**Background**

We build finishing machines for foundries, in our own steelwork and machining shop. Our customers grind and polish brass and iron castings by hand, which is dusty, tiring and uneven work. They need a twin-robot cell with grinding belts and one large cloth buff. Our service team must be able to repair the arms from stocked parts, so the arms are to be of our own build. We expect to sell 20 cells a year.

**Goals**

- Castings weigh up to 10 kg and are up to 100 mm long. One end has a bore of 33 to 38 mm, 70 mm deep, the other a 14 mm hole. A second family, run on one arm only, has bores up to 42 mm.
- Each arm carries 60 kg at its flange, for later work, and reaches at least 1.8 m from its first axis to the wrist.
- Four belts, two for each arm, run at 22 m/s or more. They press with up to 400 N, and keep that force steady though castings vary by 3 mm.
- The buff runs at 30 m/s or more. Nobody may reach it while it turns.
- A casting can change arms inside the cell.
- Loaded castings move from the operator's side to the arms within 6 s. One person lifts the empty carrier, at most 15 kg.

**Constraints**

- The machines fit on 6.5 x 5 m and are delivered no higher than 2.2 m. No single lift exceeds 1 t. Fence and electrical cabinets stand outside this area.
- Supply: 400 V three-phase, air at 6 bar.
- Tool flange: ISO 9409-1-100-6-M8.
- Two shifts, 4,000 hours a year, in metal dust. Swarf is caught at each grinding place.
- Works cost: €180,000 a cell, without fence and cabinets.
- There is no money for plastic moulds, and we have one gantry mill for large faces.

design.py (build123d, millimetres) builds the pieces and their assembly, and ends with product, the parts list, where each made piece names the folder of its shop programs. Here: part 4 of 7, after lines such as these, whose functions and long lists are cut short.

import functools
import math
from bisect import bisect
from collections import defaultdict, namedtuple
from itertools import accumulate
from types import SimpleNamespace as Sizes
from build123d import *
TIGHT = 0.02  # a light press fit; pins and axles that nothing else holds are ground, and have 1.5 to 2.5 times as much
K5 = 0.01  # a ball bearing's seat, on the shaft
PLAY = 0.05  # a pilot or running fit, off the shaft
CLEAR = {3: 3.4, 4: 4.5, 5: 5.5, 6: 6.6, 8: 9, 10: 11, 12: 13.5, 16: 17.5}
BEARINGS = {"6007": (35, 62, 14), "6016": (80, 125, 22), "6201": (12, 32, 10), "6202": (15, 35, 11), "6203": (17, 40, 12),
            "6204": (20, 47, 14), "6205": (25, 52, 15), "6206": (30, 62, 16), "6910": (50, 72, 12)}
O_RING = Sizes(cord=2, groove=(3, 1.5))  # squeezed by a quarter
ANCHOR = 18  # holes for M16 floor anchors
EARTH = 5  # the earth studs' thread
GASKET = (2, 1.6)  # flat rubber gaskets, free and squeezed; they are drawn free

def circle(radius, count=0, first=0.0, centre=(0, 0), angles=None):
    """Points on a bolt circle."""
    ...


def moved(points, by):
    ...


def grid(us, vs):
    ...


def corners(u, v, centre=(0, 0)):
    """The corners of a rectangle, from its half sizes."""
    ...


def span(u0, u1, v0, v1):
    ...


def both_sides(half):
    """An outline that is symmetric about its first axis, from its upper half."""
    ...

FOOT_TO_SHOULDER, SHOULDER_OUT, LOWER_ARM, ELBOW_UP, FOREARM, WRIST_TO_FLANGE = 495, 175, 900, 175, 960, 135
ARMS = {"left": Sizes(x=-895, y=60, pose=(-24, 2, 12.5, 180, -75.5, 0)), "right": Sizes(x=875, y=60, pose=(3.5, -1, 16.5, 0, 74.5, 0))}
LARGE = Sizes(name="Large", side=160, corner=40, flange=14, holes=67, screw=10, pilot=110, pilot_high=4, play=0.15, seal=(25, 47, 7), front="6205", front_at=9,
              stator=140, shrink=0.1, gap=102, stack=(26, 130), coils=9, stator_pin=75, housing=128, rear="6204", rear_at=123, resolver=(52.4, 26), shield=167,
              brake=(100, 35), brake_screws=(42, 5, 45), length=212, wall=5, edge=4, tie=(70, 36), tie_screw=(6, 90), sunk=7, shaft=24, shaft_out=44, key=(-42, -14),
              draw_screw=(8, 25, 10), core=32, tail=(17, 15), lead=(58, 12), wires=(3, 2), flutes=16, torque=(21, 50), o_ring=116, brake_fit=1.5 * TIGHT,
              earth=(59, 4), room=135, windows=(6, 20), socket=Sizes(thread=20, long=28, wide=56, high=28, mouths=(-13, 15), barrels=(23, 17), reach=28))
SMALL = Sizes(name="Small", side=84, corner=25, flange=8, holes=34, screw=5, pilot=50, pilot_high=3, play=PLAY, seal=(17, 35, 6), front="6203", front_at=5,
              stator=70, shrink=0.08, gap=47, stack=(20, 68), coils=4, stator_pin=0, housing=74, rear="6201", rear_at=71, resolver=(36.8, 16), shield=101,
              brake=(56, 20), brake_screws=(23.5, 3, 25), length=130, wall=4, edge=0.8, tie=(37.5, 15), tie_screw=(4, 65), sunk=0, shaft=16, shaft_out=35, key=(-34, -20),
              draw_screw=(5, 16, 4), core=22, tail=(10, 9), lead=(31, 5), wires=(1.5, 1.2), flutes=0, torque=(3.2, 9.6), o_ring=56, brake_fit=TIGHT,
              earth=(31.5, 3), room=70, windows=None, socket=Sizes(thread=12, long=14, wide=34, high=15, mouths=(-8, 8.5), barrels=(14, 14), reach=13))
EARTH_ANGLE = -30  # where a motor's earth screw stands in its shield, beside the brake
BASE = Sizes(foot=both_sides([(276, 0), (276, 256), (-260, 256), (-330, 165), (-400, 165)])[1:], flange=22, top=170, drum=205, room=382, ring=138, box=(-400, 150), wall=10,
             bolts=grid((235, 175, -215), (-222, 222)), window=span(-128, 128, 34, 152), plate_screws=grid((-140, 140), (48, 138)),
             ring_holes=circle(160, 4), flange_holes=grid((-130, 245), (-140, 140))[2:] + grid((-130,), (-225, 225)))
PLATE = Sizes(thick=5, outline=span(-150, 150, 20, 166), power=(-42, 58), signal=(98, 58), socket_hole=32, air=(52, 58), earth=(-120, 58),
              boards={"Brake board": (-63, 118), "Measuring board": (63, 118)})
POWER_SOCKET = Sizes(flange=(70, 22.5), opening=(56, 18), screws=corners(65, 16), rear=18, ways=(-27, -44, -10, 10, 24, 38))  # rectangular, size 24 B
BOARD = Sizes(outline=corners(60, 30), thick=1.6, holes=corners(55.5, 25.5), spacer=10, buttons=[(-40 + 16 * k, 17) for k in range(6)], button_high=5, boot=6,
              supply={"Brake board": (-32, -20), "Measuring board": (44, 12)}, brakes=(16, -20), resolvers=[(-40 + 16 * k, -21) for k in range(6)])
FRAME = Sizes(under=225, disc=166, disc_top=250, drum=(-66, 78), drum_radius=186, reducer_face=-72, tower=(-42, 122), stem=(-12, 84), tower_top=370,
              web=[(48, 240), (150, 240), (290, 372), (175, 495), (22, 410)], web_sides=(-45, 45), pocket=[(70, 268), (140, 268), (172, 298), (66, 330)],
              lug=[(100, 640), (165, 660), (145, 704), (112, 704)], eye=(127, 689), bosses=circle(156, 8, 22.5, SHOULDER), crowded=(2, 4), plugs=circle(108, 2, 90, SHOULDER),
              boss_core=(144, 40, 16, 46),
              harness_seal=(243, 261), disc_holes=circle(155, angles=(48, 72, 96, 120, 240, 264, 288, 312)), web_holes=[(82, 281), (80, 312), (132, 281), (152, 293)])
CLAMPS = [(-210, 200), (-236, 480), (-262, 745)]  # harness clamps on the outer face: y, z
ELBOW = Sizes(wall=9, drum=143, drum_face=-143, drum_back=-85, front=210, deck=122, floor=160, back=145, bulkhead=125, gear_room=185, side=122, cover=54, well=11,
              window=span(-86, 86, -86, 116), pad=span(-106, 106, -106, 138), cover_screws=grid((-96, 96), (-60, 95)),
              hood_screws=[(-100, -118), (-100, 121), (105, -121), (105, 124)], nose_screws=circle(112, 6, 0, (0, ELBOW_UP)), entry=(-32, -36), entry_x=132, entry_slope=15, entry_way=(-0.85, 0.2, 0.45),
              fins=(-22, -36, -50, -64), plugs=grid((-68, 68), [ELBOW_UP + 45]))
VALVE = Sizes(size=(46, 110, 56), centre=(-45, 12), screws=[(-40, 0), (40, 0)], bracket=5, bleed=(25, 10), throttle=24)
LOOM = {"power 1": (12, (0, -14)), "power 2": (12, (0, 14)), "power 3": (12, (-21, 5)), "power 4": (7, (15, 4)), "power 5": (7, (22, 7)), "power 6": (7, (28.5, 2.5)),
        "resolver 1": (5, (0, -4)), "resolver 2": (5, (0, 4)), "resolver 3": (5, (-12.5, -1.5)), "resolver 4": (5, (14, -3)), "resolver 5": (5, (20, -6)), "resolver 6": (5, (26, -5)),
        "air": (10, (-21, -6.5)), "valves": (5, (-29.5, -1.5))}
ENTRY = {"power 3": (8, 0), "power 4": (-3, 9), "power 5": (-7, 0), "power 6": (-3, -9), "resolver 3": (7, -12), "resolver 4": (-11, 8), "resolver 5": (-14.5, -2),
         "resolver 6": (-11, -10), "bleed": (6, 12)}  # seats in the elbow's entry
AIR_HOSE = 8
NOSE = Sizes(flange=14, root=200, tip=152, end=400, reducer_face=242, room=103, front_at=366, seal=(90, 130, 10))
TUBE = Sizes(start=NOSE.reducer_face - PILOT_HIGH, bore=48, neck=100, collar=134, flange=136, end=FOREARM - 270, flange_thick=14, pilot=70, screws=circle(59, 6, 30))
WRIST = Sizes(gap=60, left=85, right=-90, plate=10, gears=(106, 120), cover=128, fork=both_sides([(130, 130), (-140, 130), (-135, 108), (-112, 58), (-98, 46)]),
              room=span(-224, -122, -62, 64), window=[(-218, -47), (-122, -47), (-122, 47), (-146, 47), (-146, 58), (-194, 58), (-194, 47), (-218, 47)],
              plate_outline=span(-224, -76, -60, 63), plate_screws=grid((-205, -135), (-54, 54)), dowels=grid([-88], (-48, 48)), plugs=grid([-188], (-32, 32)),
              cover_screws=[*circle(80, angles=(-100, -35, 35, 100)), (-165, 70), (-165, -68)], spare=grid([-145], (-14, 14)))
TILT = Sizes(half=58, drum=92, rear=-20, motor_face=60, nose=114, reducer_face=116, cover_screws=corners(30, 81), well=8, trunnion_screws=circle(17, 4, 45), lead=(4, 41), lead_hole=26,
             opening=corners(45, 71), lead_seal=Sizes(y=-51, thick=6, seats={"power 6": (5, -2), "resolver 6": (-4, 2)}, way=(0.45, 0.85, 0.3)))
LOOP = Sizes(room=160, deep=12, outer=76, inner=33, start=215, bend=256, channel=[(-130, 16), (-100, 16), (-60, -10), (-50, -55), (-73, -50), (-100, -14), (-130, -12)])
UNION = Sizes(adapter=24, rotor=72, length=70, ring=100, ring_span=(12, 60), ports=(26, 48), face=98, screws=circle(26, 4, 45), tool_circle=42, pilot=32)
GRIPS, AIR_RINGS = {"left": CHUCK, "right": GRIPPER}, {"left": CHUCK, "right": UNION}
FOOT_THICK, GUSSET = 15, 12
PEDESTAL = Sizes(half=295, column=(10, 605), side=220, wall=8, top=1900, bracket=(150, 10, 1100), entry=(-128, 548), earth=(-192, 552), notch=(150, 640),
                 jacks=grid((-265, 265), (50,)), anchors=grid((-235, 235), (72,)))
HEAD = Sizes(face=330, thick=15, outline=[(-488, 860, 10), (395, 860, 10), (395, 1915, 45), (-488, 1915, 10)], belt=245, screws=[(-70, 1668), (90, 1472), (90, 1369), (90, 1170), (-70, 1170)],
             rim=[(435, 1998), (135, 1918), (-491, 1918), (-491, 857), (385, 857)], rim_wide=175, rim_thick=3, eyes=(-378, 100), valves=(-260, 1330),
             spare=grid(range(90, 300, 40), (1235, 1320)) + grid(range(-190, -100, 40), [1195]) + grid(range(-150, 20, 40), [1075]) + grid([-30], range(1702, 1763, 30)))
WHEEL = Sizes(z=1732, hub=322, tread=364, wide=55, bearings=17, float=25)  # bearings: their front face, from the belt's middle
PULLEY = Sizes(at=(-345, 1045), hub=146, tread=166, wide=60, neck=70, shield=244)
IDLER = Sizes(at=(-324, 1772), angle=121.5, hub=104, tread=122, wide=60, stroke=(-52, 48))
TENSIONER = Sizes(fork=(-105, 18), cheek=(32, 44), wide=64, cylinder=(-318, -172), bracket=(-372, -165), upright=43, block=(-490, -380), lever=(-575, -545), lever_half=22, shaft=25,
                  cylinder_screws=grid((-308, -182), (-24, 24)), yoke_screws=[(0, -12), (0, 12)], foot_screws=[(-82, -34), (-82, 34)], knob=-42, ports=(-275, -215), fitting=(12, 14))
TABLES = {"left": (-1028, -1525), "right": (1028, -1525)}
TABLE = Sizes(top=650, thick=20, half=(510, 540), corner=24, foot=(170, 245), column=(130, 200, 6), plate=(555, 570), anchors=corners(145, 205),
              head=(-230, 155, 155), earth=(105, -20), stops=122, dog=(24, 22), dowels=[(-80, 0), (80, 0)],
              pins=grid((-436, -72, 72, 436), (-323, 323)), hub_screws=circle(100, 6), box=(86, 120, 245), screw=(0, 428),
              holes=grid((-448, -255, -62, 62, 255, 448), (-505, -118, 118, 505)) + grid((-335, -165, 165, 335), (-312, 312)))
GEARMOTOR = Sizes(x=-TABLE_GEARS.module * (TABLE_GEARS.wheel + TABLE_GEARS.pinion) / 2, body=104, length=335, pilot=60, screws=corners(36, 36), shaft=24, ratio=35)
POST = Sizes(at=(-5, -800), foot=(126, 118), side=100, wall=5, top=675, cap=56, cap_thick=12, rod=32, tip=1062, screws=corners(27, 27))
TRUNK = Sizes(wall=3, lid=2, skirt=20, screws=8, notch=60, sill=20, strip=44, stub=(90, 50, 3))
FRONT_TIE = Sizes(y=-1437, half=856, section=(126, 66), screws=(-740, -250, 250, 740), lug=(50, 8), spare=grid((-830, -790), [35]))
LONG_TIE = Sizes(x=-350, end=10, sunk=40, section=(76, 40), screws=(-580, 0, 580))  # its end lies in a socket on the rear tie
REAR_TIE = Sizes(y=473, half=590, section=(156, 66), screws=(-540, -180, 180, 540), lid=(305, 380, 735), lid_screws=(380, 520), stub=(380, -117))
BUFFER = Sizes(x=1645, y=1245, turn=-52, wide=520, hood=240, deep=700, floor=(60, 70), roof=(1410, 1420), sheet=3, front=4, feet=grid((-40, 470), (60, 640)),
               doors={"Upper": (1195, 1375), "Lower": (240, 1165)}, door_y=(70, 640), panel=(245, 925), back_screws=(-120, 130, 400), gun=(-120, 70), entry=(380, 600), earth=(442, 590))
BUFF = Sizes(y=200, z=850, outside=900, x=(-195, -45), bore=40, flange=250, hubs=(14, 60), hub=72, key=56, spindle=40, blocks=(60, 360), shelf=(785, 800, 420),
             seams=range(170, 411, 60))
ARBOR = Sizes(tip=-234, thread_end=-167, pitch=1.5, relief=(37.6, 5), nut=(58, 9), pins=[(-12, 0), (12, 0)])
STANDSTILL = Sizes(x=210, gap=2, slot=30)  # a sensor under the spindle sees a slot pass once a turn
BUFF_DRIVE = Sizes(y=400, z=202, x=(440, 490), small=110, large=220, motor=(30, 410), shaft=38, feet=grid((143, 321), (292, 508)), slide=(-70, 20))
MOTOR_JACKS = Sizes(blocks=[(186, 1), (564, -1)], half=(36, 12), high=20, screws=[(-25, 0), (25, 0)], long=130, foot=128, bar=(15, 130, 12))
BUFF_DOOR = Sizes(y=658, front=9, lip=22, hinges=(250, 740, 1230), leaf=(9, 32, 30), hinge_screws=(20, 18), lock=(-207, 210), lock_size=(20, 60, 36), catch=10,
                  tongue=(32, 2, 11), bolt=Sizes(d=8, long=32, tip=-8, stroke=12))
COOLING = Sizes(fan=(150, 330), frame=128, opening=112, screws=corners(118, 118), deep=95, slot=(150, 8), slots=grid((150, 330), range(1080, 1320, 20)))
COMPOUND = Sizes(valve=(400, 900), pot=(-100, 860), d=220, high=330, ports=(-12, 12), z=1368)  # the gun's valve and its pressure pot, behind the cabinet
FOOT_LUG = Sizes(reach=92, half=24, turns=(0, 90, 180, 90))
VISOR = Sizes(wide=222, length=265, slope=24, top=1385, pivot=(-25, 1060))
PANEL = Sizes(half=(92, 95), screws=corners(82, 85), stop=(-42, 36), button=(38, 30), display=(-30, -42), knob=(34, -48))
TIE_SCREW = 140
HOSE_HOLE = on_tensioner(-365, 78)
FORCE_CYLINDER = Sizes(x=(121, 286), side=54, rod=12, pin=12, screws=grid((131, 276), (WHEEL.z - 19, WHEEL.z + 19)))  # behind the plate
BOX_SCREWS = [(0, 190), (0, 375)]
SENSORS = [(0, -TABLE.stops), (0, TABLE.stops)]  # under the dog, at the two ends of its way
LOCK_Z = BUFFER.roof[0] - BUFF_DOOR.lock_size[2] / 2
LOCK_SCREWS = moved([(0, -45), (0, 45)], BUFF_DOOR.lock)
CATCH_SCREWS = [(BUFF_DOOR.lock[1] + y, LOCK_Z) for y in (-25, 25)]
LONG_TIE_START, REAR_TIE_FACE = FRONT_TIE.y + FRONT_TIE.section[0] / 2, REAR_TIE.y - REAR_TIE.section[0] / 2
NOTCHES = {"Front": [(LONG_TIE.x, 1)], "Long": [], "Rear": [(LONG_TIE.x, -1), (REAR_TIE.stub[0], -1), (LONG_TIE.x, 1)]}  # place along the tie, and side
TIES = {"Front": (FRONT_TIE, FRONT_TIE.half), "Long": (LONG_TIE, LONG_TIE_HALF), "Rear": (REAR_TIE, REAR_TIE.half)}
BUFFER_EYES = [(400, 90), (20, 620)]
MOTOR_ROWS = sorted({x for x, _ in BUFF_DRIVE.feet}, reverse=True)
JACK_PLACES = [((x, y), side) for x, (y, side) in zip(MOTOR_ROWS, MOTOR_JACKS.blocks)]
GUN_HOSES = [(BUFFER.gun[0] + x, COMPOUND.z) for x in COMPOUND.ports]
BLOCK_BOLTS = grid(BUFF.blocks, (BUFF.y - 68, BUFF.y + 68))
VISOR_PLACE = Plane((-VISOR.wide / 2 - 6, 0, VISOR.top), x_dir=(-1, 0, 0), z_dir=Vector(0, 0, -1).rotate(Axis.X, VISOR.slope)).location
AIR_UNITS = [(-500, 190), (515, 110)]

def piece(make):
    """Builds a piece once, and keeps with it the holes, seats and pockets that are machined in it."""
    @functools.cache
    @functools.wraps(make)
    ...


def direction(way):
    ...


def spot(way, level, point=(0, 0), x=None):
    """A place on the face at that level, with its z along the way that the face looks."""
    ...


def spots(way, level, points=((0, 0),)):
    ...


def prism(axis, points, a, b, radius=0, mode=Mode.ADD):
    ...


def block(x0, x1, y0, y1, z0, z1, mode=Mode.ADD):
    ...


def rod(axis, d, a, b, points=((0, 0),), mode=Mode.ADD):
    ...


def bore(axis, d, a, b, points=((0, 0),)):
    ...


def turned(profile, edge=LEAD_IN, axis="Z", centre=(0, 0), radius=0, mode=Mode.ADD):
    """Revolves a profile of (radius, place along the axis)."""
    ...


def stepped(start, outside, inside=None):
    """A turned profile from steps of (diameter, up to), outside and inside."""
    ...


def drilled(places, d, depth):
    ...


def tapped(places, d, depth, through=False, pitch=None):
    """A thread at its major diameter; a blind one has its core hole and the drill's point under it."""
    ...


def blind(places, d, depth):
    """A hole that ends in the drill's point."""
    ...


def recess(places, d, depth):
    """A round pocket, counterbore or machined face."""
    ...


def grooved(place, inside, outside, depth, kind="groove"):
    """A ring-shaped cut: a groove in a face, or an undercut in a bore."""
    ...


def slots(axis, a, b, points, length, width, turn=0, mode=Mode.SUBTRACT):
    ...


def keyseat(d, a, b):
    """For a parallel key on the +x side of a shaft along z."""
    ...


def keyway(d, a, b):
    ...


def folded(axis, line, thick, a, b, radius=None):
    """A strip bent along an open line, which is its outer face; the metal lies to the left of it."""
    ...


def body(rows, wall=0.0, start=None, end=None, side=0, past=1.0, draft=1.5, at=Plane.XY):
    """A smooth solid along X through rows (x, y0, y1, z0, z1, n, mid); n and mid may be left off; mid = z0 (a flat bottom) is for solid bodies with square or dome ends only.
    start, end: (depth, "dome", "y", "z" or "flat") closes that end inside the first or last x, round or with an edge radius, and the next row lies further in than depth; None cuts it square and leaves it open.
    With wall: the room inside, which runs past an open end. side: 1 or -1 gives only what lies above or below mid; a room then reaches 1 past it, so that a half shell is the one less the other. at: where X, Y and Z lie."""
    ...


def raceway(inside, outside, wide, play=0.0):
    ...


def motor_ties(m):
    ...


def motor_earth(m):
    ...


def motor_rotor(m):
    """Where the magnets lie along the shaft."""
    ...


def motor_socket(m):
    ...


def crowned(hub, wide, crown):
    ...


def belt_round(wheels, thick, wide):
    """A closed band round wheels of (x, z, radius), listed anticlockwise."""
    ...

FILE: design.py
@piece
def make_post_cap():
    with BuildPart() as cap:
        prism("Z", corners(POST.cap, POST.cap), -POST.cap_thick, 0, 5)
        tapped(spots("+Z", 0, POST.screws), 8, POST.cap_thick, True)
    return cap.part


@piece
def make_rod_holder():
    with BuildPart() as holder:
        turned(stepped(0, [(98, 14), (50, 45)], [(25, 45)]))
        drilled(spots("+Z", 14, POST.screws), CLEAR[8], 14)
    return holder.part


@piece
def make_post_rod():
    high = POST.tip - POST.top
    with BuildPart() as post:
        turned(stepped(2, [(25 + 2.5 * TIGHT, 45), (POST.rod - 1, high), (12, high + 22)]), 1)
    return post.part


def notch(x, top, grow=0):
    half, low = TRUNK.notch / 2 + grow, TRUNK.sill - grow
    return [(x - half, low, 10 + grow), (x + half, low, 10 + grow), (x + half, top), (x - half, top)]


def lid_top(tie):
    """The channel's edges end where the lid's bends begin."""
    return tie.section[1] + 2 * TRUNK.lid


def lid_screws(name, side):
    tie, _ = TIES[name]
    return grid(tie.screws, [tie.section[1] - TRUNK.screws]), "+Y" if side > 0 else "-Y", side * tie.section[0] / 2


@piece
def make_tie(name):
    tie, half = TIES[name]
    (w, h), wall = tie.section, TRUNK.wall
    with BuildPart() as channel:
        folded("X", [(-w / 2, h), (-w / 2, 0), (w / 2, 0), (w / 2, h)], wall, -half, half + (tie.sunk + 2 if name == "Long" else 0))
        for x, side in NOTCHES[name]:
            prism("Y", notch(x, h + 1), side * w / 2 - 2 * wall, side * w / 2 + 2 * wall, mode=Mode.SUBTRACT)
        for side in (-1, 1):
            points, way, level = lid_screws(name, side)
            tapped(spots(way, level, points), 4, wall, True)
        if name == "Front":
            bore("Y", CLEAR[8], -w / 2, wall - w / 2, tie.spare)
    return channel.part


@piece
def make_tie_lid(name):
    tie, half = TIES[name]
    a, top = tie.section[0] / 2 + TRUNK.lid, lid_top(tie)
    with BuildPart() as lid:
        folded("X", [(a, top - TRUNK.skirt), (a, top), (-a, top), (-a, top - TRUNK.skirt)], TRUNK.lid, -half, half)
        bore("Y", CLEAR[4], -a, a, lid_screws(name, 1)[0])
        if name == "Rear":
            tapped(spots("+Z", top, [(s * x, 0) for s in (-1, 1) for x in tie.lid_screws]), 4, TRUNK.lid, True)
    return lid.part


@piece
def make_edge_strip():
    """Lines a notch; z = 0 is the wall's inner face."""
    with BuildPart() as strip:
        for grow, low, high in ((3, -TRUNK.wall - 2, -TRUNK.wall), (0, -TRUNK.wall, 0), (3, 0, 2)):
            prism("Z", notch(0, TRUNK.strip, grow), low, high)
        prism("Z", notch(0, TRUNK.strip + 1, -2.5), -TRUNK.wall - 2, 2, mode=Mode.SUBTRACT)
    return strip.part


@piece
def make_grommet(hole, wall, inside):
    with BuildPart() as grommet:
        turned(stepped(-wall - 2, [(hole + 1.2, -wall), (hole, 0), (hole + 6, 2.5)], [(inside, 2.5)]))
    return grommet.part


@piece
def make_tie_lug():
    w, wall = FRONT_TIE.section[0], TRUNK.wall
    with BuildPart() as lug:
        prism("Z", span(-40, FRONT_TIE.lug[0], wall - w / 2, w / 2 - wall), 0, FRONT_TIE.lug[1], 3)
        bore("Z", CLEAR[12], 0, FRONT_TIE.lug[1], [(TABLES["right"][0] - TIE_SCREW - FRONT_TIE.half, 0)])
    return lug.part


@piece
def make_duct_lid():
    t = REAR_TIE
    inner, front, back = t.lid
    half = (t.half + 8 - inner) / 2
    with BuildPart() as lid:
        folded("X", [(back, -70), (back, 2), (front, 2), (front, -9.5)], 2, -half, half)
        bore("Z", CLEAR[4], -1, 3, [(s * (t.lid_screws[1] - t.lid_screws[0]) / 2, t.y) for s in (-1, 1)])
    return lid.part


@piece
def make_air_unit():
    """Filter, regulator and dump valve for one arm's air."""
    with BuildPart() as unit:
        prism("Z", corners(75, 35), 0, 50, 6)
        rod("Z", 42, 50, 85, [(-40, 0), (15, 0)])
    return unit.part


# ---------------------------------------------------------------- buffing machine
def door_screws(name):
    low, high = BUFFER.doors[name]
    return grid((BUFFER.door_y[0] - 2, BUFFER.door_y[1] + 2), (low + 30, high - 30))


@piece
def make_buffer_deck(roof):
    b = BUFFER
    low, high = b.roof if roof else b.floor
    with BuildPart() as deck:
        prism("Z", span(b.sheet - b.hood, b.wide, 0, b.deep - b.sheet), low, high, 6)
        tapped(spots("+Y", b.deep - b.sheet, [(x, (low + high) / 2) for x in b.back_screws]), 5, 12)
        if roof:
            bore("Z", CLEAR[8], low, high, [b.gun])
            tapped(spots("+Z", high, BUFFER_EYES), 10, high - low, True)
            tapped(spots("+Z", high, LOCK_SCREWS), 5, high - low, True)
        else:
            bore("Z", 48, low, high, [b.entry])  # for the cables
            tapped(spots("+Z", high, b.feet), 16, high - low, True)
            tapped(spots("+Z", high, [b.earth]), EARTH, high - low, True)
            slack, tight = BUFF_DRIVE.slide  # the motor slides in these to tighten its belt
            slots("Z", low, high, moved(BUFF_DRIVE.feet, (0, (slack + tight) / 2)), tight - slack + CLEAR[10], CLEAR[10], 90)
            tapped(spots("+Z", high, [p for at, _ in JACK_PLACES for p in moved(MOTOR_JACKS.screws, at)]), 8, high - low, True)
    return deck.part


@piece
def make_buffer_front():
    b = BUFFER
    with BuildPart() as front:
        folded("Z", [(0, 0), (b.wide, 0), (b.wide, b.deep - b.sheet)], b.front, b.floor[1], b.roof[0])
        prism("Y", corners(70, 72, b.panel), -1, b.front + 1, 6, Mode.SUBTRACT)
        tapped(spots("-Y", 0, [(b.panel[0] + u, b.panel[1] + v) for u, v in PANEL.screws]), 4, b.front, True)
        for name, (low, high) in b.doors.items():
            prism("X", span(b.door_y[0] + 14, b.door_y[1] - 14, low + 14, high - 14), b.wide - b.front - 1, b.wide + 1, 10, Mode.SUBTRACT)
            tapped(spots("+X", b.wide, door_screws(name)), 4, b.front, True)
    return front.part


@piece
def make_buffer_partition():
    b = BUFFER
    with BuildPart() as partition:
        prism("X", span(b.front, b.deep - b.sheet - 1, b.floor[1], b.roof[0]), 0, b.sheet)
        bore("X", BUFF.hub + 4, 0, b.sheet, [(BUFF.y, BUFF.z)])
        bore("X", 16, 0, b.sheet, [(BUFF_DOOR.lock[1], LOCK_Z - 8)])
    return partition.part


def hinge_screws(side):
    """On the back's return (1) or on the door (-1)."""
    y, z = BUFF_DOOR.hinge_screws
    return [(BUFF_DOOR.y + side * y, level + v) for level in BUFF_DOOR.hinges for v in (-z, z)]


@piece
def make_buffer_back():
    """The fan blows filtered air over the motor, and the slots let it out."""
    b, c = BUFFER, COOLING
    with BuildPart() as back:
        folded("Z", [(b.wide, b.deep), (-b.hood, b.deep), (-b.hood, BUFF_DOOR.y + 2)], b.sheet, b.floor[0] - 6, b.roof[1] + 6)
        bore("Y", CLEAR[5], b.deep - 4, b.deep + 1, grid(b.back_screws, (sum(b.floor) / 2, sum(b.roof) / 2)))
        bore("Y", 150, b.deep - 4, b.deep + 1, [(-b.hood / 2, 250)])  # extraction
        bore("Y", 16, b.deep - 4, b.deep + 1, GUN_HOSES)
        tapped(spots("+Y", b.deep, moved(VALVE.screws, COMPOUND.valve)), 5, b.sheet, True)
        prism("Y", corners(c.opening, c.opening, c.fan), b.deep - 4, b.deep + 1, 12, Mode.SUBTRACT)
        slots("Y", b.deep - 4, b.deep + 1, c.slots, *c.slot)
        tapped(spots("+Y", b.deep, moved(c.screws, c.fan)), 4, b.sheet, True)
        tapped(spots("-X", -b.hood, hinge_screws(1)), 5, b.sheet, True)
    return back.part


@piece
def make_filter_fan():
    c = COOLING
    with BuildPart() as fan:
        prism("Z", corners(c.frame, c.frame), 0, 6, 6)
        prism("Z", corners(c.opening - 0.5, c.opening - 0.5), -c.deep, 0, 12)
        bore("Z", 2 * c.opening - 24, -c.deep, 0)
        rod("Z", 90, 10 - c.deep, 0)
        slots("Z", 0, 6, grid([0], range(-90, 91, 15)), 200, 8)
        bore("Z", CLEAR[4], 0, 6, c.screws)
    return fan.part


@piece
def make_buff_door():
    """The hood's side: it swings back to let the buff off the spindle, and its lip is its handle."""
    b, d = BUFFER, BUFF_DOOR
    with BuildPart() as door:
        folded("Z", [(-b.hood, d.y - 2), (-b.hood, d.front), (-b.hood - d.lip, d.front)], b.sheet, b.floor[0] - 6, b.roof[1] + 6)
        tapped(spots("-X", -b.hood, hinge_screws(-1)), 5, b.sheet, True)
        bore("X", CLEAR[5], -b.hood - 1, 4 - b.hood, CATCH_SCREWS)
    return door.part


@piece
def make_hinge_leaf(side):
    """About the pin; the fixed leaf (1) has the pin and the outer knuckles."""
    (thick, wide, half), (y, z) = BUFF_DOOR.leaf, BUFF_DOOR.hinge_screws
    with BuildPart() as leaf:
        prism("Z", span(0, thick, side * 7, side * wide), -half, half)
        for low, high in ((-half, -half / 2), (half / 2, half)) if side > 0 else ((0.1 - half / 2, half / 2 - 0.1),):
            prism("Z", span(0, thick, 0, side * 7), low, high)
            rod("Z", 12, low, high)
        if side > 0:
            rod("Z", 6, -half, half)
        else:
            bore("Z", 6.1, -half, half)
        drilled(spots("-X", 0, grid([side * y], (-z, z))), CLEAR[5], thick)
        recess(spots("-X", 0, grid([side * y], (-z, z))), 9.5, thick - 3)
    return leaf.part


@piece
def make_door_lock():
    """Hangs under the roof. A spring holds its bolt in the door's tongue, with or without power; its solenoid draws it once the buff stands still."""
    (a, b, high), (x, y), bolt, (long, thick, half) = BUFF_DOOR.lock_size, BUFF_DOOR.lock, BUFF_DOOR.bolt, BUFF_DOOR.tongue
    with BuildPart() as lock:
        prism("Z", corners(a, b, BUFF_DOOR.lock), -high, 0, 4)
        bore("Z", CLEAR[5], -high, 0, LOCK_SCREWS)
        block(x - a, x - a + long + 2, y - thick - 3.5, y + thick + 1, -high / 2 - half - 1.5, -high / 2 + half + 1.5, Mode.SUBTRACT)
        bore("Y", bolt.d + 2 * PLAY, y + bolt.tip, y + bolt.tip + bolt.long + bolt.stroke, [(x, -high / 2)])
    return lock.part


@piece
def make_door_catch():
    face, (x, y), (long, thick, half), window = BUFFER.sheet - BUFFER.hood, BUFF_DOOR.lock, BUFF_DOOR.tongue, BUFF_DOOR.bolt.d / 2 + 0.5
    root = face + BUFF_DOOR.catch
    with BuildPart() as catch:
        prism("X", corners(40, 14, (y, LOCK_Z)), face, root, 4)
        prism("Y", moved(both_sides([(root, half), (root + long - 4, half), (root + long, half - 4)]), (0, LOCK_Z)), y - thick, y + thick)
        prism("Y", corners(window, window + 1, (x, LOCK_Z)), y - thick, y + thick, 1, Mode.SUBTRACT)
        tapped(spots("-X", face, CATCH_SCREWS), 5, BUFF_DOOR.catch, True)
    return catch.part


@piece
def make_buffer_door(name):
    b = BUFFER
    with BuildPart() as door:
        prism("X", span(b.door_y[0] - 14, b.door_y[1] + 14, *b.doors[name]), b.wide, b.wide + 2, 6)
        bore("X", CLEAR[4], b.wide, b.wide + 2, door_screws(name))
    return door.part


@piece
def make_buffer_shelf():
    low, high, reach = BUFF.shelf
    with BuildPart() as shelf:
        prism("Z", span(BUFFER.sheet, reach, BUFFER.front, 330), low, high, 3)
        prism("Z", corners(75, 30, (BUFFER.panel[0], 0)), low, high, 5, Mode.SUBTRACT)
        tapped(spots("+Z", high, BLOCK_BOLTS), 12, high - low, True)
        tapped(spots("+Z", high, [(STANDSTILL.x, BUFF.y)]), 12, high - low, True, 1)
    return shelf.part


@piece
def make_pillow_block():
    """UCP208, about its shaft."""
    drop = BUFF.shelf[1] - BUFF.z
    with BuildPart() as housing:
        prism("X", span(-92, 92, drop, drop + 18), -27, 27, 3)
        rod("X", 99, -18, 18)
        prism("X", span(-46, 46, drop + 10, 0), -16, 16)
        turned(stepped(-24, [(d, to - 24) for d, to in raceway(BUFF.spindle, 80, 48, PLAY)]), 0, "X", mode=Mode.SUBTRACT)
        bore("Z", 14, drop, drop + 18, [(0, -68), (0, 68)])
    return housing.part


@piece
def make_pillow_ring():
    with BuildPart() as ring:
        turned(stepped(0, raceway(BUFF.spindle, 80, 48), [(BUFF.spindle, 48)]))
    return ring.part


@piece
def make_spindle():
    b, d, a, s = BUFF, BUFF_DRIVE, ARBOR, STANDSTILL
    with BuildPart() as spindle:
        turned(stepped(a.tip, [(b.bore - PLAY, b.x[1] + b.hubs[1]), (48, b.blocks[0] - 24), (b.spindle + K5, b.blocks[1] + 30), (b.spindle, d.x[1])]), 1)
        grooved(spot("+Z", a.thread_end + a.relief[1]), a.relief[0], b.bore + 2, a.relief[1], "relief")
        keyseat(b.spindle, d.x[0] + 5, d.x[1] - 5)
        keyseat(b.spindle, s.x - s.slot / 2, s.x + s.slot / 2)
        keyseat(b.bore, b.x[1] + 2, b.x[1] + 2 + b.key)
        blind(spots("-Z", a.tip, a.pins), 6, 10)
    return spindle.part


@piece
def make_buff_flange(driving):
    """The driving one is of steel: its key bears 37 MPa at the rated torque, and 83 at the peak."""
    hub = BUFF.hubs[driving]
    with BuildPart() as disc:
        turned([(BUFF.bore / 2, 0), (BUFF.flange / 2, 0), (BUFF.flange / 2, 6), *[(BUFF.hub / 2, BUFF.hubs[0])] * driving, (BUFF.hub / 2, hub), (BUFF.bore / 2, hub)])
        if driving:
            keyway(BUFF.bore, 0, hub)
    return disc.part


@piece
def make_arbor_nut():
    outside, high = ARBOR.nut
    with BuildPart() as nut:
        turned(stepped(0, [(outside, high)]), 1)
        with PolarLocations(outside / 2, 4):
            Box(5, 6, 3 * high, mode=Mode.SUBTRACT)
        tapped(spots("+Z", high), BUFF.bore, high, True, ARBOR.pitch)
    return nut.part


@piece
def make_jack_block():
    j = MOTOR_JACKS
    with BuildPart() as holder:
        prism("Z", corners(*j.half), 0, j.high, 3)
        drilled(spots("+Z", j.high, j.screws), CLEAR[8], j.high)
        tapped(spots("+Y", j.half[1], [(0, j.high / 2)]), 10, 2 * j.half[1], True)
    return holder.part


@piece
def make_motor_jack():
    with BuildPart() as screw:
        turned(stepped(-MOTOR_JACKS.long, [(10, 0)]), 1)
        prism("Z", circle(16 / math.sqrt(3), 6), 0, 6.4)
    return screw.part


@piece
def make_nut_bar():
    a, b, thick = MOTOR_JACKS.bar
    with BuildPart() as bar:
        prism("Z", corners(a, b), -thick, 0, 3)
        tapped(spots("+Z", 0, [(0, y - BUFF_DRIVE.y) for x, y in BUFF_DRIVE.feet if x == MOTOR_ROWS[0]]), 10, thick, True)
    return bar.part


@piece
def make_buff():
    """Five stitched cloth sections."""
    b = BUFF
    wide = (b.x[1] - b.x[0]) / 5
    rim = [p for k in range(5) for p in ((b.outside / 2 - 12, k * wide), (b.outside / 2, k * wide + 8, 8), (b.outside / 2, (k + 1) * wide - 8, 8))]
    seams = [p for r in b.seams for p in ((r - 5, 0), (r, 3), (r + 5, 0))]
    with BuildPart() as buff:
        turned([(b.bore / 2, 0), *seams, *rim, (b.outside / 2 - 12, 5 * wide), *((r, 5 * wide - z) for r, z in seams[::-1]), (b.bore / 2, 5 * wide)], 0)
    return buff.part


@piece
def make_belt_pulley(outside, d):
    wide = BUFF_DRIVE.x[1] - BUFF_DRIVE.x[0]
    with BuildPart() as pulley:
        turned([(x, z + wide / 2) for x, z in crowned(outside, wide, 0.5)] + [((d - 3 * TIGHT) / 2, z) for z in (wide, 0)])
        keyway(d, 0, wide)
    return pulley.part


@piece
def make_buff_belt():
    d = BUFF_DRIVE
    with BuildPart() as belt:
        belt_round([(d.y, d.z, d.small / 2), (BUFF.y, BUFF.z, d.large / 2)], 3, 44)
    return belt.part


@piece
def make_buff_motor():
    """IEC 132 on feet, about its shaft."""
    d, drop = BUFF_DRIVE, BUFFER.floor[1] - BUFF_DRIVE.z
    with BuildPart() as motor:
        turned([(0, d.motor[0]), (112, d.motor[0], 25), (112, d.motor[0] + 80), (92, d.motor[0] + 80), (92, d.motor[1], 20), (0, d.motor[1])], 0, "X")
        block(118, 346, -MOTOR_JACKS.foot, MOTOR_JACKS.foot, drop, drop + 16)
        block(128, 336, -70, 70, drop, -50)
        prism("Z", corners(60, 55, (270, 0)), 70, 165, 10)
        bore("X", 49, 120, d.motor[1])
        bore("Z", 12, drop, drop + 16, [(x, y - d.y) for x, y in d.feet])
    return motor.part


@piece
def make_machine_foot():
    with BuildPart() as foot:
        turned([(0, 0), (60, 0), (60, 22), (44, 36), (8, 36), (8, 95), (0, 95)], 1.5)
        prism("Z", span(0, FOOT_LUG.reach + FOOT_LUG.half, -FOOT_LUG.half, FOOT_LUG.half), 0, FOOT_THICK, 8)
        bore("Z", ANCHOR, 0, FOOT_THICK, [(FOOT_LUG.reach, 0)])
    return foot.part


@piece
def make_visor_top():
    v, half = VISOR, VISOR.wide / 2
    with BuildPart() as top:
        prism("Z", span(-half - 3, half + 3, -v.length, 0), 0, 3)
    return top.part


@piece
def make_visor_cheek():
    v = VISOR
    pivot = (VISOR_PLACE.inverse() * Pos(0, *v.pivot)).position
    with BuildPart() as cheek:
        prism("X", [(0, 0), (-v.length, 0), (-v.length - 20, 206, 170), (95 - v.length, 336, 20), (130 - v.length, 336, 8)], -1.5, 1.5)
        bore("X", CLEAR[10], -1.5, 1.5, [(pivot.Y, pivot.Z)])
    return cheek.part


@piece
def make_visor_lug():
    with BuildPart() as lug:
        prism("X", [(0, -34), (0, 34), (-50, 22, 14), (-50, -22, 14)], 0, 20)
        drilled(spots("+X", 20, [(VISOR.pivot[0], 0)]), CLEAR[10], 20)
    return lug.part


@piece
def make_clamp_lever(d, stud):
    with BuildPart() as lever:
        turned(stepped(-stud, [(d, 0), (24, 42)]), 1)
        prism("Y", [(0, 26), (105, 58, 4), (105, 70, 4), (0, 42)], -7, 7)
    return lever.part


@piece
def make_compound_gun():
    with BuildPart() as gun:
        prism("Z", corners(22, 35), -50, 0, 5)
        turned(stepped(-85, [(10, -70), (24, -50)]))
        tapped(spots("+Z", 0), 8, 16)
    return gun.part


@piece
def make_compound_pot():
    """Air on the liquid compound drives it up a dip tube to the gun."""
    r, high = COMPOUND.d / 2, COMPOUND.high
    with BuildPart() as pot:
        turned([(0, 0), (r, 0, 12), (r, high - 30), (r + 8, high - 30), (r + 8, high - 18), (r - 10, high - 18), (r - 40, high, 30), (0, high)], 0)
        rod("Z", 18, high - 5, high + 25, [(-45, 0), (45, 0)])
        rod("Z", 20, high - 18, high + 6, circle(r - 3, 4, 45))  # the lid's clamps
    return pot.part


@piece
def make_panel():
    p = PANEL
    with BuildPart() as panel:
        prism("Z", corners(*p.half), 0, 3, 4)
        bore("Z", CLEAR[4], 0, 3, p.screws)
        bore("Z", 22.3, 0, 3, [p.stop, p.button, p.knob, p.display])  # IEC 60947-5-1, 22 mm
    return panel.part


@piece
def make_panel_button(head, high):
    """For a 22 mm hole; it clamps the panel between its bezel and its ring nut."""
    with BuildPart() as button:
        turned([(0, -45), (10, -45), (10, -16), (11, -16), (11, 0), (15, 0), (15, high / 2), (head / 2, high / 2), (head / 2, high - 2, 2), (0, high)], 0)
    return button.part


@piece
def make_display():
    with BuildPart() as display:
        turned(stepped(-45, [(20, -16), (22, 0)]), 0)
        prism("Z", corners(34, 21), 0, 5, 3)
    return display.part


# ---------------------------------------------------------------- cables and hoses
HOME = Location()
BLACK, BLUE_HOSE, GREY_CABLE, EARTH_WIRE = "black rubber", "#2a7de0 plastic", "grey plastic", "#9cb52a plastic"
COIL = Sizes(start=455, pitch=70, radius=88, sag=18, turns=2.5)


def plugged(body, place, m, resolver):
    """The last stretch of a motor's power or resolver lead."""
    s = m.socket
    return body, place, [((m.side + s.high) / 2, -s.mouths[resolver], (m.shield + m.length) / 2 - s.reach - back, "+Z") for back in (20, 0)]


def wire_motor(bench, m, place, body):
    """From the sockets to the stator's three phases (2.5 or 0.5 mm2 each), the resolver, the brake and the earth screw."""
    (phase, signal), x, z, wall = m.wires, m.lead[0], (m.shield + m.length) / 2, m.side / 2 - 6
    down = lambda y: [(wall, y, z + 2, "-X"), (x, y, z - 4 * phase, "-Z")]
    for y in (-phase, 0, phase):
        bench.cable(phase, GREY_CABLE, (body, place, [*down(y), (x, y, m.stack[1], "-Z")]))
    y = 1.5 * phase + signal / 2
    bench.cable(signal, GREY_CABLE, (body, place, [*down(y), (x, y, m.shield + 2 * signal, "-Z"), (x - 3 * signal, y, m.shield - signal, "-X"), (m.resolver[0] / 2, 0, m.shield - signal, "-X")]))
    bench.cable(signal, GREY_CABLE, (body, place, [(wall, -y, z, "-X"), (m.brake[0] / 2, -y, z, "-X")]))
    bend = circle(m.earth[0], 1, EARTH_ANGLE / 2)[0]
    bench.cable(phase, EARTH_WIRE, (body, place, [(wall, -y, z - phase - 0.5, "-X"), (*bend, z - phase - 0.5), (*motor_earth(m), m.shield + 1.5 + m.earth[1], "-Z")]))


def rolling_loop(q, y):
    """The sixth motor's lead in the fork's cheek, with the fifth axis at q: the U rolls, and the length stays the same."""
    l = LOOP
    bend, end = l.bend - q * l.inner / (l.inner + l.outer), math.degrees(math.atan2(*TILT.lead[::-1])) + 55 - q

    def on_ring(radius, angle, way):
        (x, z), (u, v) = circle(radius, angles=[angle])[0], circle(way, angles=[angle + 90])[0]
        return x, y, z, (u, 0, v)
    middle, out = Vector((l.outer + l.inner) / 2, (l.outer - l.inner) / 2).rotate(Axis.Z, bend), circle(-1, angles=[bend])[0]
    return [on_ring(l.outer, l.start, 1), on_ring(l.outer, bend, 1), (middle.X, y, middle.Y, (out[0], 0, out[1])), *(on_ring(l.inner, bend + (end - bend) * k / 3, -1) for k in range(4))]

def wire_arm(arm, side, motors, base, frame, lower, elbow, forearm, wrist, tilt):
    axis = {k: f"{side} axis {k}" for k in range(1, 7)}
    back, (entry_y, entry_z), (valve_y, valve_z) = BASE.box[0] - GASKET[1], ELBOW.entry, VALVE.centre
    valve_x, up = ELBOW.front + NOSE.flange + VALVE.bracket, math.cos(math.radians(ARMS[side].pose[3]))
    behind = lambda depth, point, way="+X": (back + depth, -point[0], point[1], way)
    plugs, terminals = BOARD.spacer + BOARD.thick + 2, POWER_SOCKET.rear
    starts = {"air": behind(15, PLATE.air), "valves": behind(0, moved([(0, -6)], PLATE.signal)[0])}
    for k in range(6):
        starts[f"power {k + 1}"] = behind(terminals, (PLATE.power[0] + POWER_SOCKET.ways[k], PLATE.power[1] - 6))
        starts[f"resolver {k + 1}"] = behind(plugs, moved(BOARD.resolvers, PLATE.boards["Measuring board"])[k])

    def riser(name):
        """From the connector plate up through the hollow first axis and its seal."""
        a, b = LOOM[name][1]
        return ("floor", base, [starts[name], (-85, b, 45 - a, "+X"), (a, b, 110, "+Z")]), (axis[1], frame, [(a, b, z, "+Z") for z in FRAME.harness_seal])

    def dress(name):
        """On round the shoulder, and up the lower arm through its clamps."""
        seat_ = LOOM[name][1]
        clamps = [(0, y - 16, z + rise, "+Z") for y, z in CLAMPS for rise in (-16, 16)]
        return (*riser(name), (axis[1], frame, [(0, -56, 312, "-Y"), (15, -140, 305), (75, -240, 300), (150, -285, 385), (178, -262, 520)], seat_), (axis[2], lower, clamps, seat_))

    def entering(name):
        return ELBOW.entry_x, entry_y + ENTRY[name][0], entry_z + ENTRY[name][1], ELBOW.entry_way

    def inward(name):
        """Into the elbow housing, through its seat in the entry."""
        rank, (y, z) = LOOM[name][1][0] / 2, ENTRY[name]
        return (*dress(name), (axis[2], lower, [(70 + 2 * rank, -300 + y, 835 + z)]), (axis[3], elbow, [(200 + rank, -215, -70 + z), (210 + rank, -100 + y, -70 + z), entering(name)]))

    for resolver, kind in enumerate(("power", "resolver")):
        def lead(k, start, on, *runs):
            name = f"{kind} {k}"
            arm.cable(LOOM[name][0], GREY_CABLE if resolver else BLACK, *start(name), *runs, plugged(axis[on], motors[k], LARGE if k < 4 else SMALL, resolver))

        def beside(offset, *points):
            """The resolver's lead runs at that offset from the power lead."""
            return [(*(Vector(p[:3]) + Vector(offset) * resolver), *p[3:]) for p in points]

        def through_tube(y):
            return ((axis[3], elbow, beside((-4, -7, 3), (100, y - 28, 40), (82, y - 14, 125))), (axis[3], elbow, beside((0, 0, 8), (135, y, ELBOW_UP - 4, "+X"))),
                    (axis[4], forearm, beside((0, 0, 8 * up), (TUBE.end - 10, up * y, -4 * up, "+X"))))

        lead(1, riser, 1, (axis[1], frame, beside((-8, -8, -8), (-42, -58, 335), (-88, -62, 410))))
        lead(2, riser, 1, (axis[1], frame, beside((8, 4, 10), (5, 50, 310), (75, 105, 365), (160, 150, 390))))
        lead(3, inward, 3, (axis[3], elbow, beside((10, -4, 10), (104, -18, 25), (86, -12, 92))), (axis[3], elbow, beside((-24, -8, 8), (22, 15, 110))))
        lead(4, inward, 3, (axis[3], elbow, beside((8, 0, 0), (106, -34, 20), (112, 30, 120), (115, 56, 205))))
        lead(5, inward, 4, *through_tube(7), (axis[4], wrist, beside((4, 7, -2), (-236, 10, 14), (-208, 32, 48, (0.85, 0.2, 0.5)))))
        cheek, seal = -WRIST.gap - (1.5 if resolver else 8), TILT.lead_seal
        x, z = moved([seal.seats[f"{kind} 6"]], TILT.lead)[0]
        lead(6, inward, 5, *through_tube(-7), (axis[4], wrist, [*beside((0, -1, 7), (-232, -30, 0), (-200, -60, 4)), (-125, cheek, 4, "+X"), *rolling_loop(ARMS[side].pose[4], cheek)]),
             (axis[5], tilt, [(x, seal.y, z, seal.way)]))
    for name, drop in (("air", -8), ("valves", 8)):
        arm.cable(LOOM[name][0], GREY_CABLE, *dress(name), (axis[2], lower, [(65 + drop, -305, 865 + drop)]),
                  (axis[3], elbow, [(205, -250, valve_z + drop), (valve_x + 10, valve_y - VALVE.size[1] / 2, valve_z + drop, "+Y")]))
    # the boards' supplies from the signal socket, and the brakes' pairs to the power leads
    links = [(behind(0, moved([(8 * k - 4, 4)], PLATE.signal)[0]), moved([BOARD.supply[name]], centre)[0]) for k, (name, centre) in enumerate(PLATE.boards.items())]
    for start, end in [*links, (behind(terminals, moved([(0, 11)], PLATE.power)[0]), moved([BOARD.brakes], PLATE.boards["Brake board"])[0])]:
        arm.cable(5, GREY_CABLE, ("floor", base, [start, (back + 50 + abs(start[1] + end[0]) / 4, (start[1] - end[0]) / 2, (start[2] + end[1]) / 2), behind(plugs, end, "-X")]))
    earth = (PLATE.power[0] - POWER_SOCKET.opening[0] + 5, PLATE.power[1] + 11)
    arm.cable(4, EARTH_WIRE, ("floor", base, [behind(16, PLATE.earth), behind(38, ((PLATE.earth[0] + earth[0]) / 2, (PLATE.earth[1] + earth[1]) / 2), "-Y"), behind(terminals, earth, "-X")]))
    # a throttled bleed of air into the shut elbow leaves by the leads' channel in the wrist's cheek, and keeps dust out of both
    arm.cable(AIR_HOSE, BLUE_HOSE, (axis[3], elbow, [(valve_x + VALVE.bleed[1], valve_y + VALVE.bleed[0], valve_z - VALVE.size[2] / 2 - VALVE.throttle, "-Z"),
                                                     (valve_x + 20, 20, -130), (valve_x + 5, 85, -95), (215, 10, -55), entering("bleed"),
                                                     (*(Vector(entering("bleed")[:3]) + Vector(ELBOW.entry_way) * 10), ELBOW.entry_way)]))
    for k, port in enumerate(AIR_RINGS[side].ports):
        c = COIL
        coil = [(c.start + 13 * k + c.pitch * n / 4, -c.radius * math.sin(n * math.pi / 2), -up * (c.radius * math.cos(n * math.pi / 2) + c.sag)) for n in range(int(4 * c.turns) + 1)]
        arm.cable(AIR_HOSE, BLUE_HOSE, (axis[3], elbow, [(valve_x + VALVE.size[0], valve_y + 20 * k, valve_z, "+X"), (375, (valve_y + 70 * up) / 2 + 12 * k, 35)]), (axis[4], forearm, coil),
                  (axis[4], wrist, [(-235, 116 + 4 * k, up * (80 - 9 * k)), (-110, 142, up * (55 - 10 * k)), (-12 + 10 * k, 144, -30 * up)]),
                  (axis[5], tilt, [(140 + 12 * k, 125 + 8 * k, 0), (WRIST_TO_FLANGE + UNION.adapter + port, UNION.ring / 2 + 12, 0, "-Y")]))
    unit = AIR_UNITS[side == "right"]
    way = -math.copysign(1, unit[0])
    arm.cable(10, GREY_CABLE, ("floor", HOME, [(unit[0], unit[1] + 35, 25, "+Y"), (unit[0] - 90 * way, 330, 100)]),
              ("floor", base, [(back - 45, 230 * way, 110), (back - 95, 70 * way - PLATE.air[0], 105), behind(-PLATE.thick - 22, PLATE.air)]))


def wire_head(head):
    """Motor cable, valve cable and air come up beside the column."""
    (x, y), (valve_x, valve_z), rear = PEDESTAL.entry, HEAD.valves, HEAD.face + HEAD.thick
    rise = lambda dx, dy, top: [(x + dx, y + dy, 2, "+Z"), (x + dx, y + dy, top, "+Z")]
    head.cable(22, BLACK, ("floor", HOME, [*rise(0, -9, 980), (PULLEY.at[0] + 50, rear + 110, PULLEY.at[1] + 120, "-X")]))
    stud_x, stud_y = PEDESTAL.earth
    head.cable(4, EARTH_WIRE, ("floor", HOME, [(stud_x, stud_y, FOOT_THICK + 16, "+Z"), ((stud_x + x - 16) / 2, stud_y, FOOT_THICK + 40, "+X"), (x - 16, stud_y, FOOT_THICK + 16, "-Z"), (x - 16, stud_y, 2, "-Z")]))
    for d, finish, k in ((6, BLACK, -1), (10, BLUE_HOSE, 1)):
        head.cable(d, finish, ("floor", HOME, [*rise(7 * k, 12, 1150), (valve_x + VALVE.size[1] / 2, rear + 10, valve_z + 12 * k, "-X")]))
    line, top, face = spot("-Y", HEAD.belt, IDLER.at) * Rot(0, 0, IDLER.angle), rear + VALVE.size[0], TENSIONER.wide / 2 + TENSIONER.fitting[1]
    for k in (-1, 1):
        hole = (HOSE_HOLE[0] + 4 * k, HOSE_HOLE[1])
        head.cable(6, BLUE_HOSE, ("floor", HOME, [(valve_x, top, valve_z + 12 * k, "+Y"), ((valve_x + hole[0]) / 2, top + 50, (valve_z + hole[1]) / 2), (hole[0], HEAD.face, hole[1], "-Y")]),
                   ("floor", line, [(-300 + 15 * k, 85 + 4 * k, -5), (TENSIONER.ports[k > 0], face, 0, "-Y")]))
        port = (sum(FORCE_CYLINDER.x) / 2 + 25 * k, rear + FORCE_CYLINDER.side, WHEEL.z, "-Y")
        head.cable(6, BLUE_HOSE, ("floor", HOME, [(valve_x + 20, top, valve_z + 12 * k, "+Y"), (-160, 690, 1500 + 6 * k), (10, 740, 1610 + 6 * k, "+X"), (185 + 5 * k, 660, 1700), port]))


def wire_table(table, side):
    x, middle = TABLE.column[0] / 2 + 40, sum(z for _, z in BOX_SCREWS) / 2
    low, high, inward = middle - TABLE.box[2] / 2 + 20, middle + TABLE.box[2] / 2 - 20, 1 if side == "left" else -1
    table.cable(7.5, BLACK, ("floor", HOME, [(x, -35, low, "-Z"), (x, -35, low - 25, "-Z"), (x + 5, -72, low - 62, "-Y"), (x + 5, -109, low - 25, "+Z"), (55, -125, 440), (-70, -135, 500),
                                           (GEARMOTOR.x - 55, -110, 440), (GEARMOTOR.x - 66, -36, TABLE.plate[0] - 150, "+Y")]))
    table.cable(4.5, GREY_CABLE, ("floor", HOME, [(x, -35, low, "-Z"), (x + 6, -35, low - 35, "-Z"), (x + 12, -76, low - 72, "-Y"), (x + 12, -116, low - 25, "+Z"), (58, -134, 432), (-70, -144, 492),
                                                (GEARMOTOR.x - 55, -118, 430), (GEARMOTOR.x - 66, -36, TABLE.plate[0] - 170, "+Y")]))  # the motor's encoder
    table.cable(4, EARTH_WIRE, ("floor", HOME, [(*TABLE.earth, FOOT_THICK + 16, "+Z"), (*TABLE.earth, low - 20, "+Z")]))
    for _, y in SENSORS:
        table.cable(4, BLACK, ("floor", HOME, [(x, math.copysign(35, y), high, "+Z"), (x, math.copysign(35, y), high + 25, "+Z"), (70, y, high + 50), (0, y, TABLE.plate[1] + 2 - 62, "+Z")]))
    duct, tie = FRONT_TIE.y - TABLES[side][1], LONG_TIE.x - TABLES[side][0] - 5 * inward
    over, lying = TRUNK.sill + 7, 2 * TRUNK.wall + 4.5  # through the notches, and on the long tie's floor; under the duct lid the cables go down to the cabinet
    way_back = [(LONG_TIE_START, over), (LONG_TIE_START + 150, lying), (REAR_TIE_FACE - 150, lying), (REAR_TIE_FACE, over), (REAR_TIE_FACE + REAR_TIE.section[0], over)]
    round_column = [(x, 105, 75), (0, 165, 150), (-120, 118, 75)] if inward < 0 else [(x + 25, duct - 10, 65)]
    table.cable(9, BLACK, ("floor", HOME, [(x, 35, low, "-Z"), (x, 35, low - 25, "-Z"), *round_column, (220 * inward, duct, 40, (inward, 0, 0)), (tie - 55 * inward, duct, 35, (inward, 0, 0)),
                                           *((tie, y - TABLES[side][1], z, "+Y") for y, z in way_back), (tie, REAR_TIE.lid[2] - 110 - TABLES[side][1], 0, "-Z")]))


def wire_buffer(buffer, panel):
    b, d = BUFFER, BUFF_DRIVE
    x, y = b.entry
    buffer.cable(16, BLACK, ("floor", HOME, [(x, y + 8, 0, "+Z"), (x, y + 8, 220, "+Z"), (270, d.y + 55, d.z + 130, "-Y")]))
    buffer.cable(4, EARTH_WIRE, ("floor", HOME, [(*b.earth, b.floor[1] + 16, "+Z"), ((b.earth[0] + x + 15) / 2, y - 5, b.floor[1] + 40, "-X"), (x + 15, y, b.floor[1] + 16, "-Z"), (x + 15, y, 0, "-Z")]))
    for k, point in enumerate((PANEL.stop, PANEL.button, PANEL.display, PANEL.knob)):
        side = 6 * k - 9
        buffer.cable(5, BLACK, ("floor", HOME, [(x + side, y - 8, 0, "+Z"), (x + side, y - 8, 700, "+Z"), (b.panel[0] + point[0], 260, 960 + side, "-Y")]), ("floor", panel, [(*point, -42, "+Z")]))
    (lock_x, lock_y), (fan_x, fan_z) = BUFF_DOOR.lock, COOLING.fan
    buffer.cable(5, BLACK, ("floor", HOME, [(x - 15, y, 0, "+Z"), (x - 15, y, 200, "+Z"), (fan_x + COOLING.opening - 0.5, b.deep - COOLING.deep / 2, fan_z, "-X")]))
    buffer.cable(5, BLACK, ("floor", HOME, [(x - 14, y + 7, 0, "+Z"), (x - 14, y + 7, 1100, "+Z"), (60, lock_y, LOCK_Z - 8, "-X"), (lock_x + BUFF_DOOR.lock_size[0], lock_y, LOCK_Z - 8, "-X")]))
    sensor = BUFF.z - BUFF.spindle / 2 - STANDSTILL.gap - 62
    buffer.cable(4, BLACK, ("floor", HOME, [(x - 13, y + 13, 0, "+Z"), (x - 13, y + 13, 480, "+Z"), (STANDSTILL.x + 30, BUFF.y + 150, 620), (STANDSTILL.x, BUFF.y, sensor, "+Z")]))
    # the gun's valve: its cable and its air, the pulsed air to the gun, steady air to the pot, and compound from the pot to the gun
    (valve_x, valve_z), (pot_x, pot_y), (air, feed), top = COMPOUND.valve, COMPOUND.pot, GUN_HOSES, COMPOUND.high + 25
    under, over, out = valve_z - VALVE.size[2] / 2, valve_z + VALVE.size[2] / 2, b.deep + 10
    to_gun = lambda hose, wide: [(hose[0], b.deep + wide, hose[1] - wide, "+Z"), (hose[0], b.deep, hose[1], "-Y"), (hose[0], b.gun[1] + 35, hose[1], "-Y")]
    for d, finish, u in ((5, BLACK, -20), (10, BLUE_HOSE, 0)):
        buffer.cable(d, finish, ("floor", HOME, [(valve_x + u, out, 0, "+Z"), (valve_x + u, out, under, "+Z")]))
    buffer.cable(10, BLUE_HOSE, ("floor", HOME, [(valve_x, out, over, "+Z"), (valve_x - 90, out + 20, over + 90, "-X"), (air[0] + 120, out + 40, over + 100, "-X"), *to_gun(air, 50)]))
    buffer.cable(8, BLUE_HOSE, ("floor", HOME, [(valve_x + 20, out, under, "-Z"), (valve_x - 60, out + 80, under - 170), (pot_x + 150, pot_y, top + 180), (pot_x + 45, pot_y, top, "-Z")]))
    buffer.cable(10, GREY_CABLE, ("floor", HOME, [(pot_x - 45, pot_y, top, "+Z"), (feed[0], b.deep + 70, 1000, "+Z"), *to_gun(feed, 70)]))


# ---------------------------------------------------------------- putting it together
places, bodies = defaultdict(list), defaultdict(list, floor=[])
joins, joints, stops, loops, followers, couples, drives, springs, cables, tools, mounted, screw_sizes = [], [], [], [], [], [], [], [], [], [], [], {}


def rounded_off(vector):
    return [round(v, 4) for v in vector]


class Bench:
    """A sub-assembly, with its copies in the order of fitting. A bench of the other hand mirrors x; its pieces are symmetric about their own y = 0."""

    def __init__(self, name, at=Location(), hand=1):
        self.name, self.at, self.hand, self.steps = name, at, hand, []

    def aside(self, name):
        return Bench(f"{self.name} {name}", self.at, self.hand)

    def point(self, place, p=(0, 0, 0)):
        p = (place * Pos(*p)).position
        return (self.at * Pos(self.hand * p.X, p.Y, p.Z)).position

    def way(self, place, way):
        return self.point(place, direction(way)) - self.point(place)

    def copy(self, name, place, body):
        places[name].append(Plane(self.point(place), x_dir=self.way(place, "+X"), z_dir=self.way(place, "+Z")).location)
        bodies[body].append(f"{name}-{len(places[name])}")
        return bodies[body][-1]

    def step(self, copies, place, way="+Z", travel=60, **more):
        """way: a direction of the place, or a list of moves in the bench's own coordinates."""
        if isinstance(way, list) and self.steps:
            more["path"] = [rounded_off(self.point(HOME, move) - self.point(HOME)) for move in way]
        elif way and self.steps:
            more.update({"from": rounded_off(self.way(place, way)), "travel": travel})
        self.steps.append({"put": list(copies), **more})
        return copies

    def put(self, name, place, body="floor", way="+Z", travel=60, **joined):
        """Fits one copy, which comes from that way of its own place; joined: the kind of join, and the copies it is joined to."""
        copy = self.step([self.copy(name, place, body)], place, way, travel)[0]
        join(copy, **joined)
        return copy

    def unit(self, parts, way="+Z", travel=60):
        """Fits the parts of one bought unit, each as (name, place, body)."""
        return self.step([self.copy(*part) for part in parts], parts[0][1], way, travel)

    def each(self, name, frames, body="floor", way="+Z", travel=60):
        return self.step([self.copy(name, place, body) for place in frames], frames[0], way, travel)

    def screws(self, d, length, frame, where, body="floor", way="+Z", travel=None):
        name = f"Screw M{d}x{length}"
        screw_sizes[name] = (d, length)
        return self.each(name, [frame * place for place in where], body, way, travel or length + 2)

    def bearing(self, number, place, inner, outer, way="+Z", travel=60):
        return self.unit([(f"Bearing {number} inner", place, inner), (f"Bearing {number} outer", place, outer)], way, travel)

    def take(self, other, place=Location(), way="+Z", travel=100):
        first = not self.steps
        self.steps.append({"group": other.name, "steps": other.steps})
        self.step(["@" + other.name], place, None if first else way, travel)

    def joint(self, name, on, place, limits=None, kind="hinge", way="+Z", **more):
        """A joint that moves the body of its own name."""
        axis = self.way(place, way) * (self.hand if kind == "hinge" else 1)
        joints.append({"name": name, "type": kind, "on": on, "moves": name, "at": rounded_off(self.point(place)), "axis": rounded_off(axis), **({"range": list(limits)} if limits else {}), **more})

    def cable(self, d, finish, *runs):
        """runs: (body, its place, points), and in a loom the cable's seat beside that line; a point may end in the way that the cable runs there."""
        marks = [(body, place, p, beside) for body, place, points, *beside in runs for p in points]
        line, through = [self.point(place, p[:3]) for _, place, p, _ in marks], []
        for k, (body, place, p, beside) in enumerate(marks):
            at, before, after = line[k], line[k] - line[max(k - 1, 0)], line[min(k + 1, len(line) - 1)] - line[k]
            way = self.way(place, p[3]) if p[3:] else (before * (after.length ** 2 or 1) + after * (before.length ** 2 or 1)).normalized()
            for a, b in beside:
                normal = way.cross(self.way(place, "+X")).normalized()
                at += normal.cross(way) * a + normal * b
            through.append([body, rounded_off(at), rounded_off(way)])
        cables.append({"d": d, "finish": finish, "through": through})


def join(copy, **joined):
    joins.extend([copy, other, kind] for kind, others in joined.items() for other in ([others] if isinstance(others, str) else others))


def drive(joint, by, rated, peak, speed, brake=False):
    drives.append({"joint": joint, "by": list(by), "rated": round(rated), "peak": round(peak), "speed": speed, "brake": brake})


def couple(follows, leads, between, ratio=None, **more):
    couples.append({"follows": follows, "drive": leads, "between": list(between), **({"ratio": ratio} if ratio else {}), **more})


def build_motor(bench, m, place, body, rotor):
    """A servo motor on its own bench; gives the bench, its stator and rotor, and its shaft."""
    motor, spindle, size = bench.aside(rotor), bench.aside(rotor + " shaft"), m.name
    up = lambda z: place * Pos(0, 0, z)
    shaft = spindle.put(f"{size} motor shaft", place, rotor)
    magnets = spindle.put(f"{size} rotor", up(motor_rotor(m)[0]), rotor, travel=m.length, press=shaft)
    rear = spindle.bearing(m.rear, up(m.rear_at), rotor, body, travel=90)
    housing = motor.put(f"{size} motor housing", place, body)
    front = motor.bearing(m.front, up(m.front_at), rotor, body, travel=m.housing)
    stator = motor.put(f"{size} stator", place, body, travel=m.housing, press=housing)
    if m.stator_pin:
        motor.put("Stator screw", place * spot("+X", m.side / 2, (0, m.stator_pin)), body, travel=20)
    motor.take(spindle, place, travel=m.length)
    join(shaft, press=[front[0], rear[0]])
    join(housing, press=front[1])
    motor.put(f"{size} wave spring", up(m.rear_at + BEARINGS[m.rear][2]), body, travel=90)
    shield = motor.put(f"{size} motor shield", place, body, travel=90)
    resolver_at = up(m.shield - m.resolver[1])
    resolver = motor.unit([(f"{size} resolver stator", resolver_at, body), (f"{size} resolver rotor", resolver_at, rotor)])
    brake = motor.unit([(f"{size} brake", up(m.shield), body), (f"{size} brake disc", up(m.shield), rotor)])
    join(shield, glue=resolver[0])
    join(shaft, press=[resolver[1], brake[1]])
    motor.screws(*m.brake_screws[1:], place, spots("+Z", m.shield + m.brake[1], circle(m.brake_screws[0], 3, 60)), body)
    motor.put(f"{size} earth screw", place * spot("+Z", m.shield, motor_earth(m)), body, travel=40)
    motor.put(f"{size} motor cover", place, body, travel=80)
    motor.screws(*m.tie_screw, place, spots("+Z", m.length - m.sunk, motor_ties(m)), body)
    motor.put(f"{size} motor socket", place * motor_socket(m), body, travel=10)
    motor.put(f"{size} shaft seal", place * spot("-Z", m.seal[2] - m.pilot_high), body, press=housing)  # its lip faces the lubricant
    motor.put(f"{size} O-ring", up(O_RING.groove[1] - O_RING.cord / 2), body, "-Z")
    motor.put(f"Key {m.shaft}x{m.key[1] - m.key[0]}", up(m.key[0]), rotor, "+X", 10, press=shaft)
    bench.joint(rotor, body, place)
    wire_motor(bench, m, place, body)
    return motor, (stator, magnets), shaft


def fit_motor(bench, m, place, body, rotor, length, travel=60, gear=None):
    """gear: a reducer's input, which goes on while the motor is on the bench. Gives the stator and rotor, and that gear or the shaft."""
    motor, by, end = build_motor(bench, m, place, body, rotor)
    if gear:
        d, long, web = m.draw_screw
        end = motor.put(gear, place, rotor, "-Z", m.shaft_out)
        motor.screws(d, long, place, spots("-Z", -m.shaft_out - web), rotor, travel=travel)
    bench.take(motor, place, travel=travel)
    bench.screws(m.screw, length, place, spots("+Z", m.flange, corners(m.holes, m.holes)), body)
    return by, end
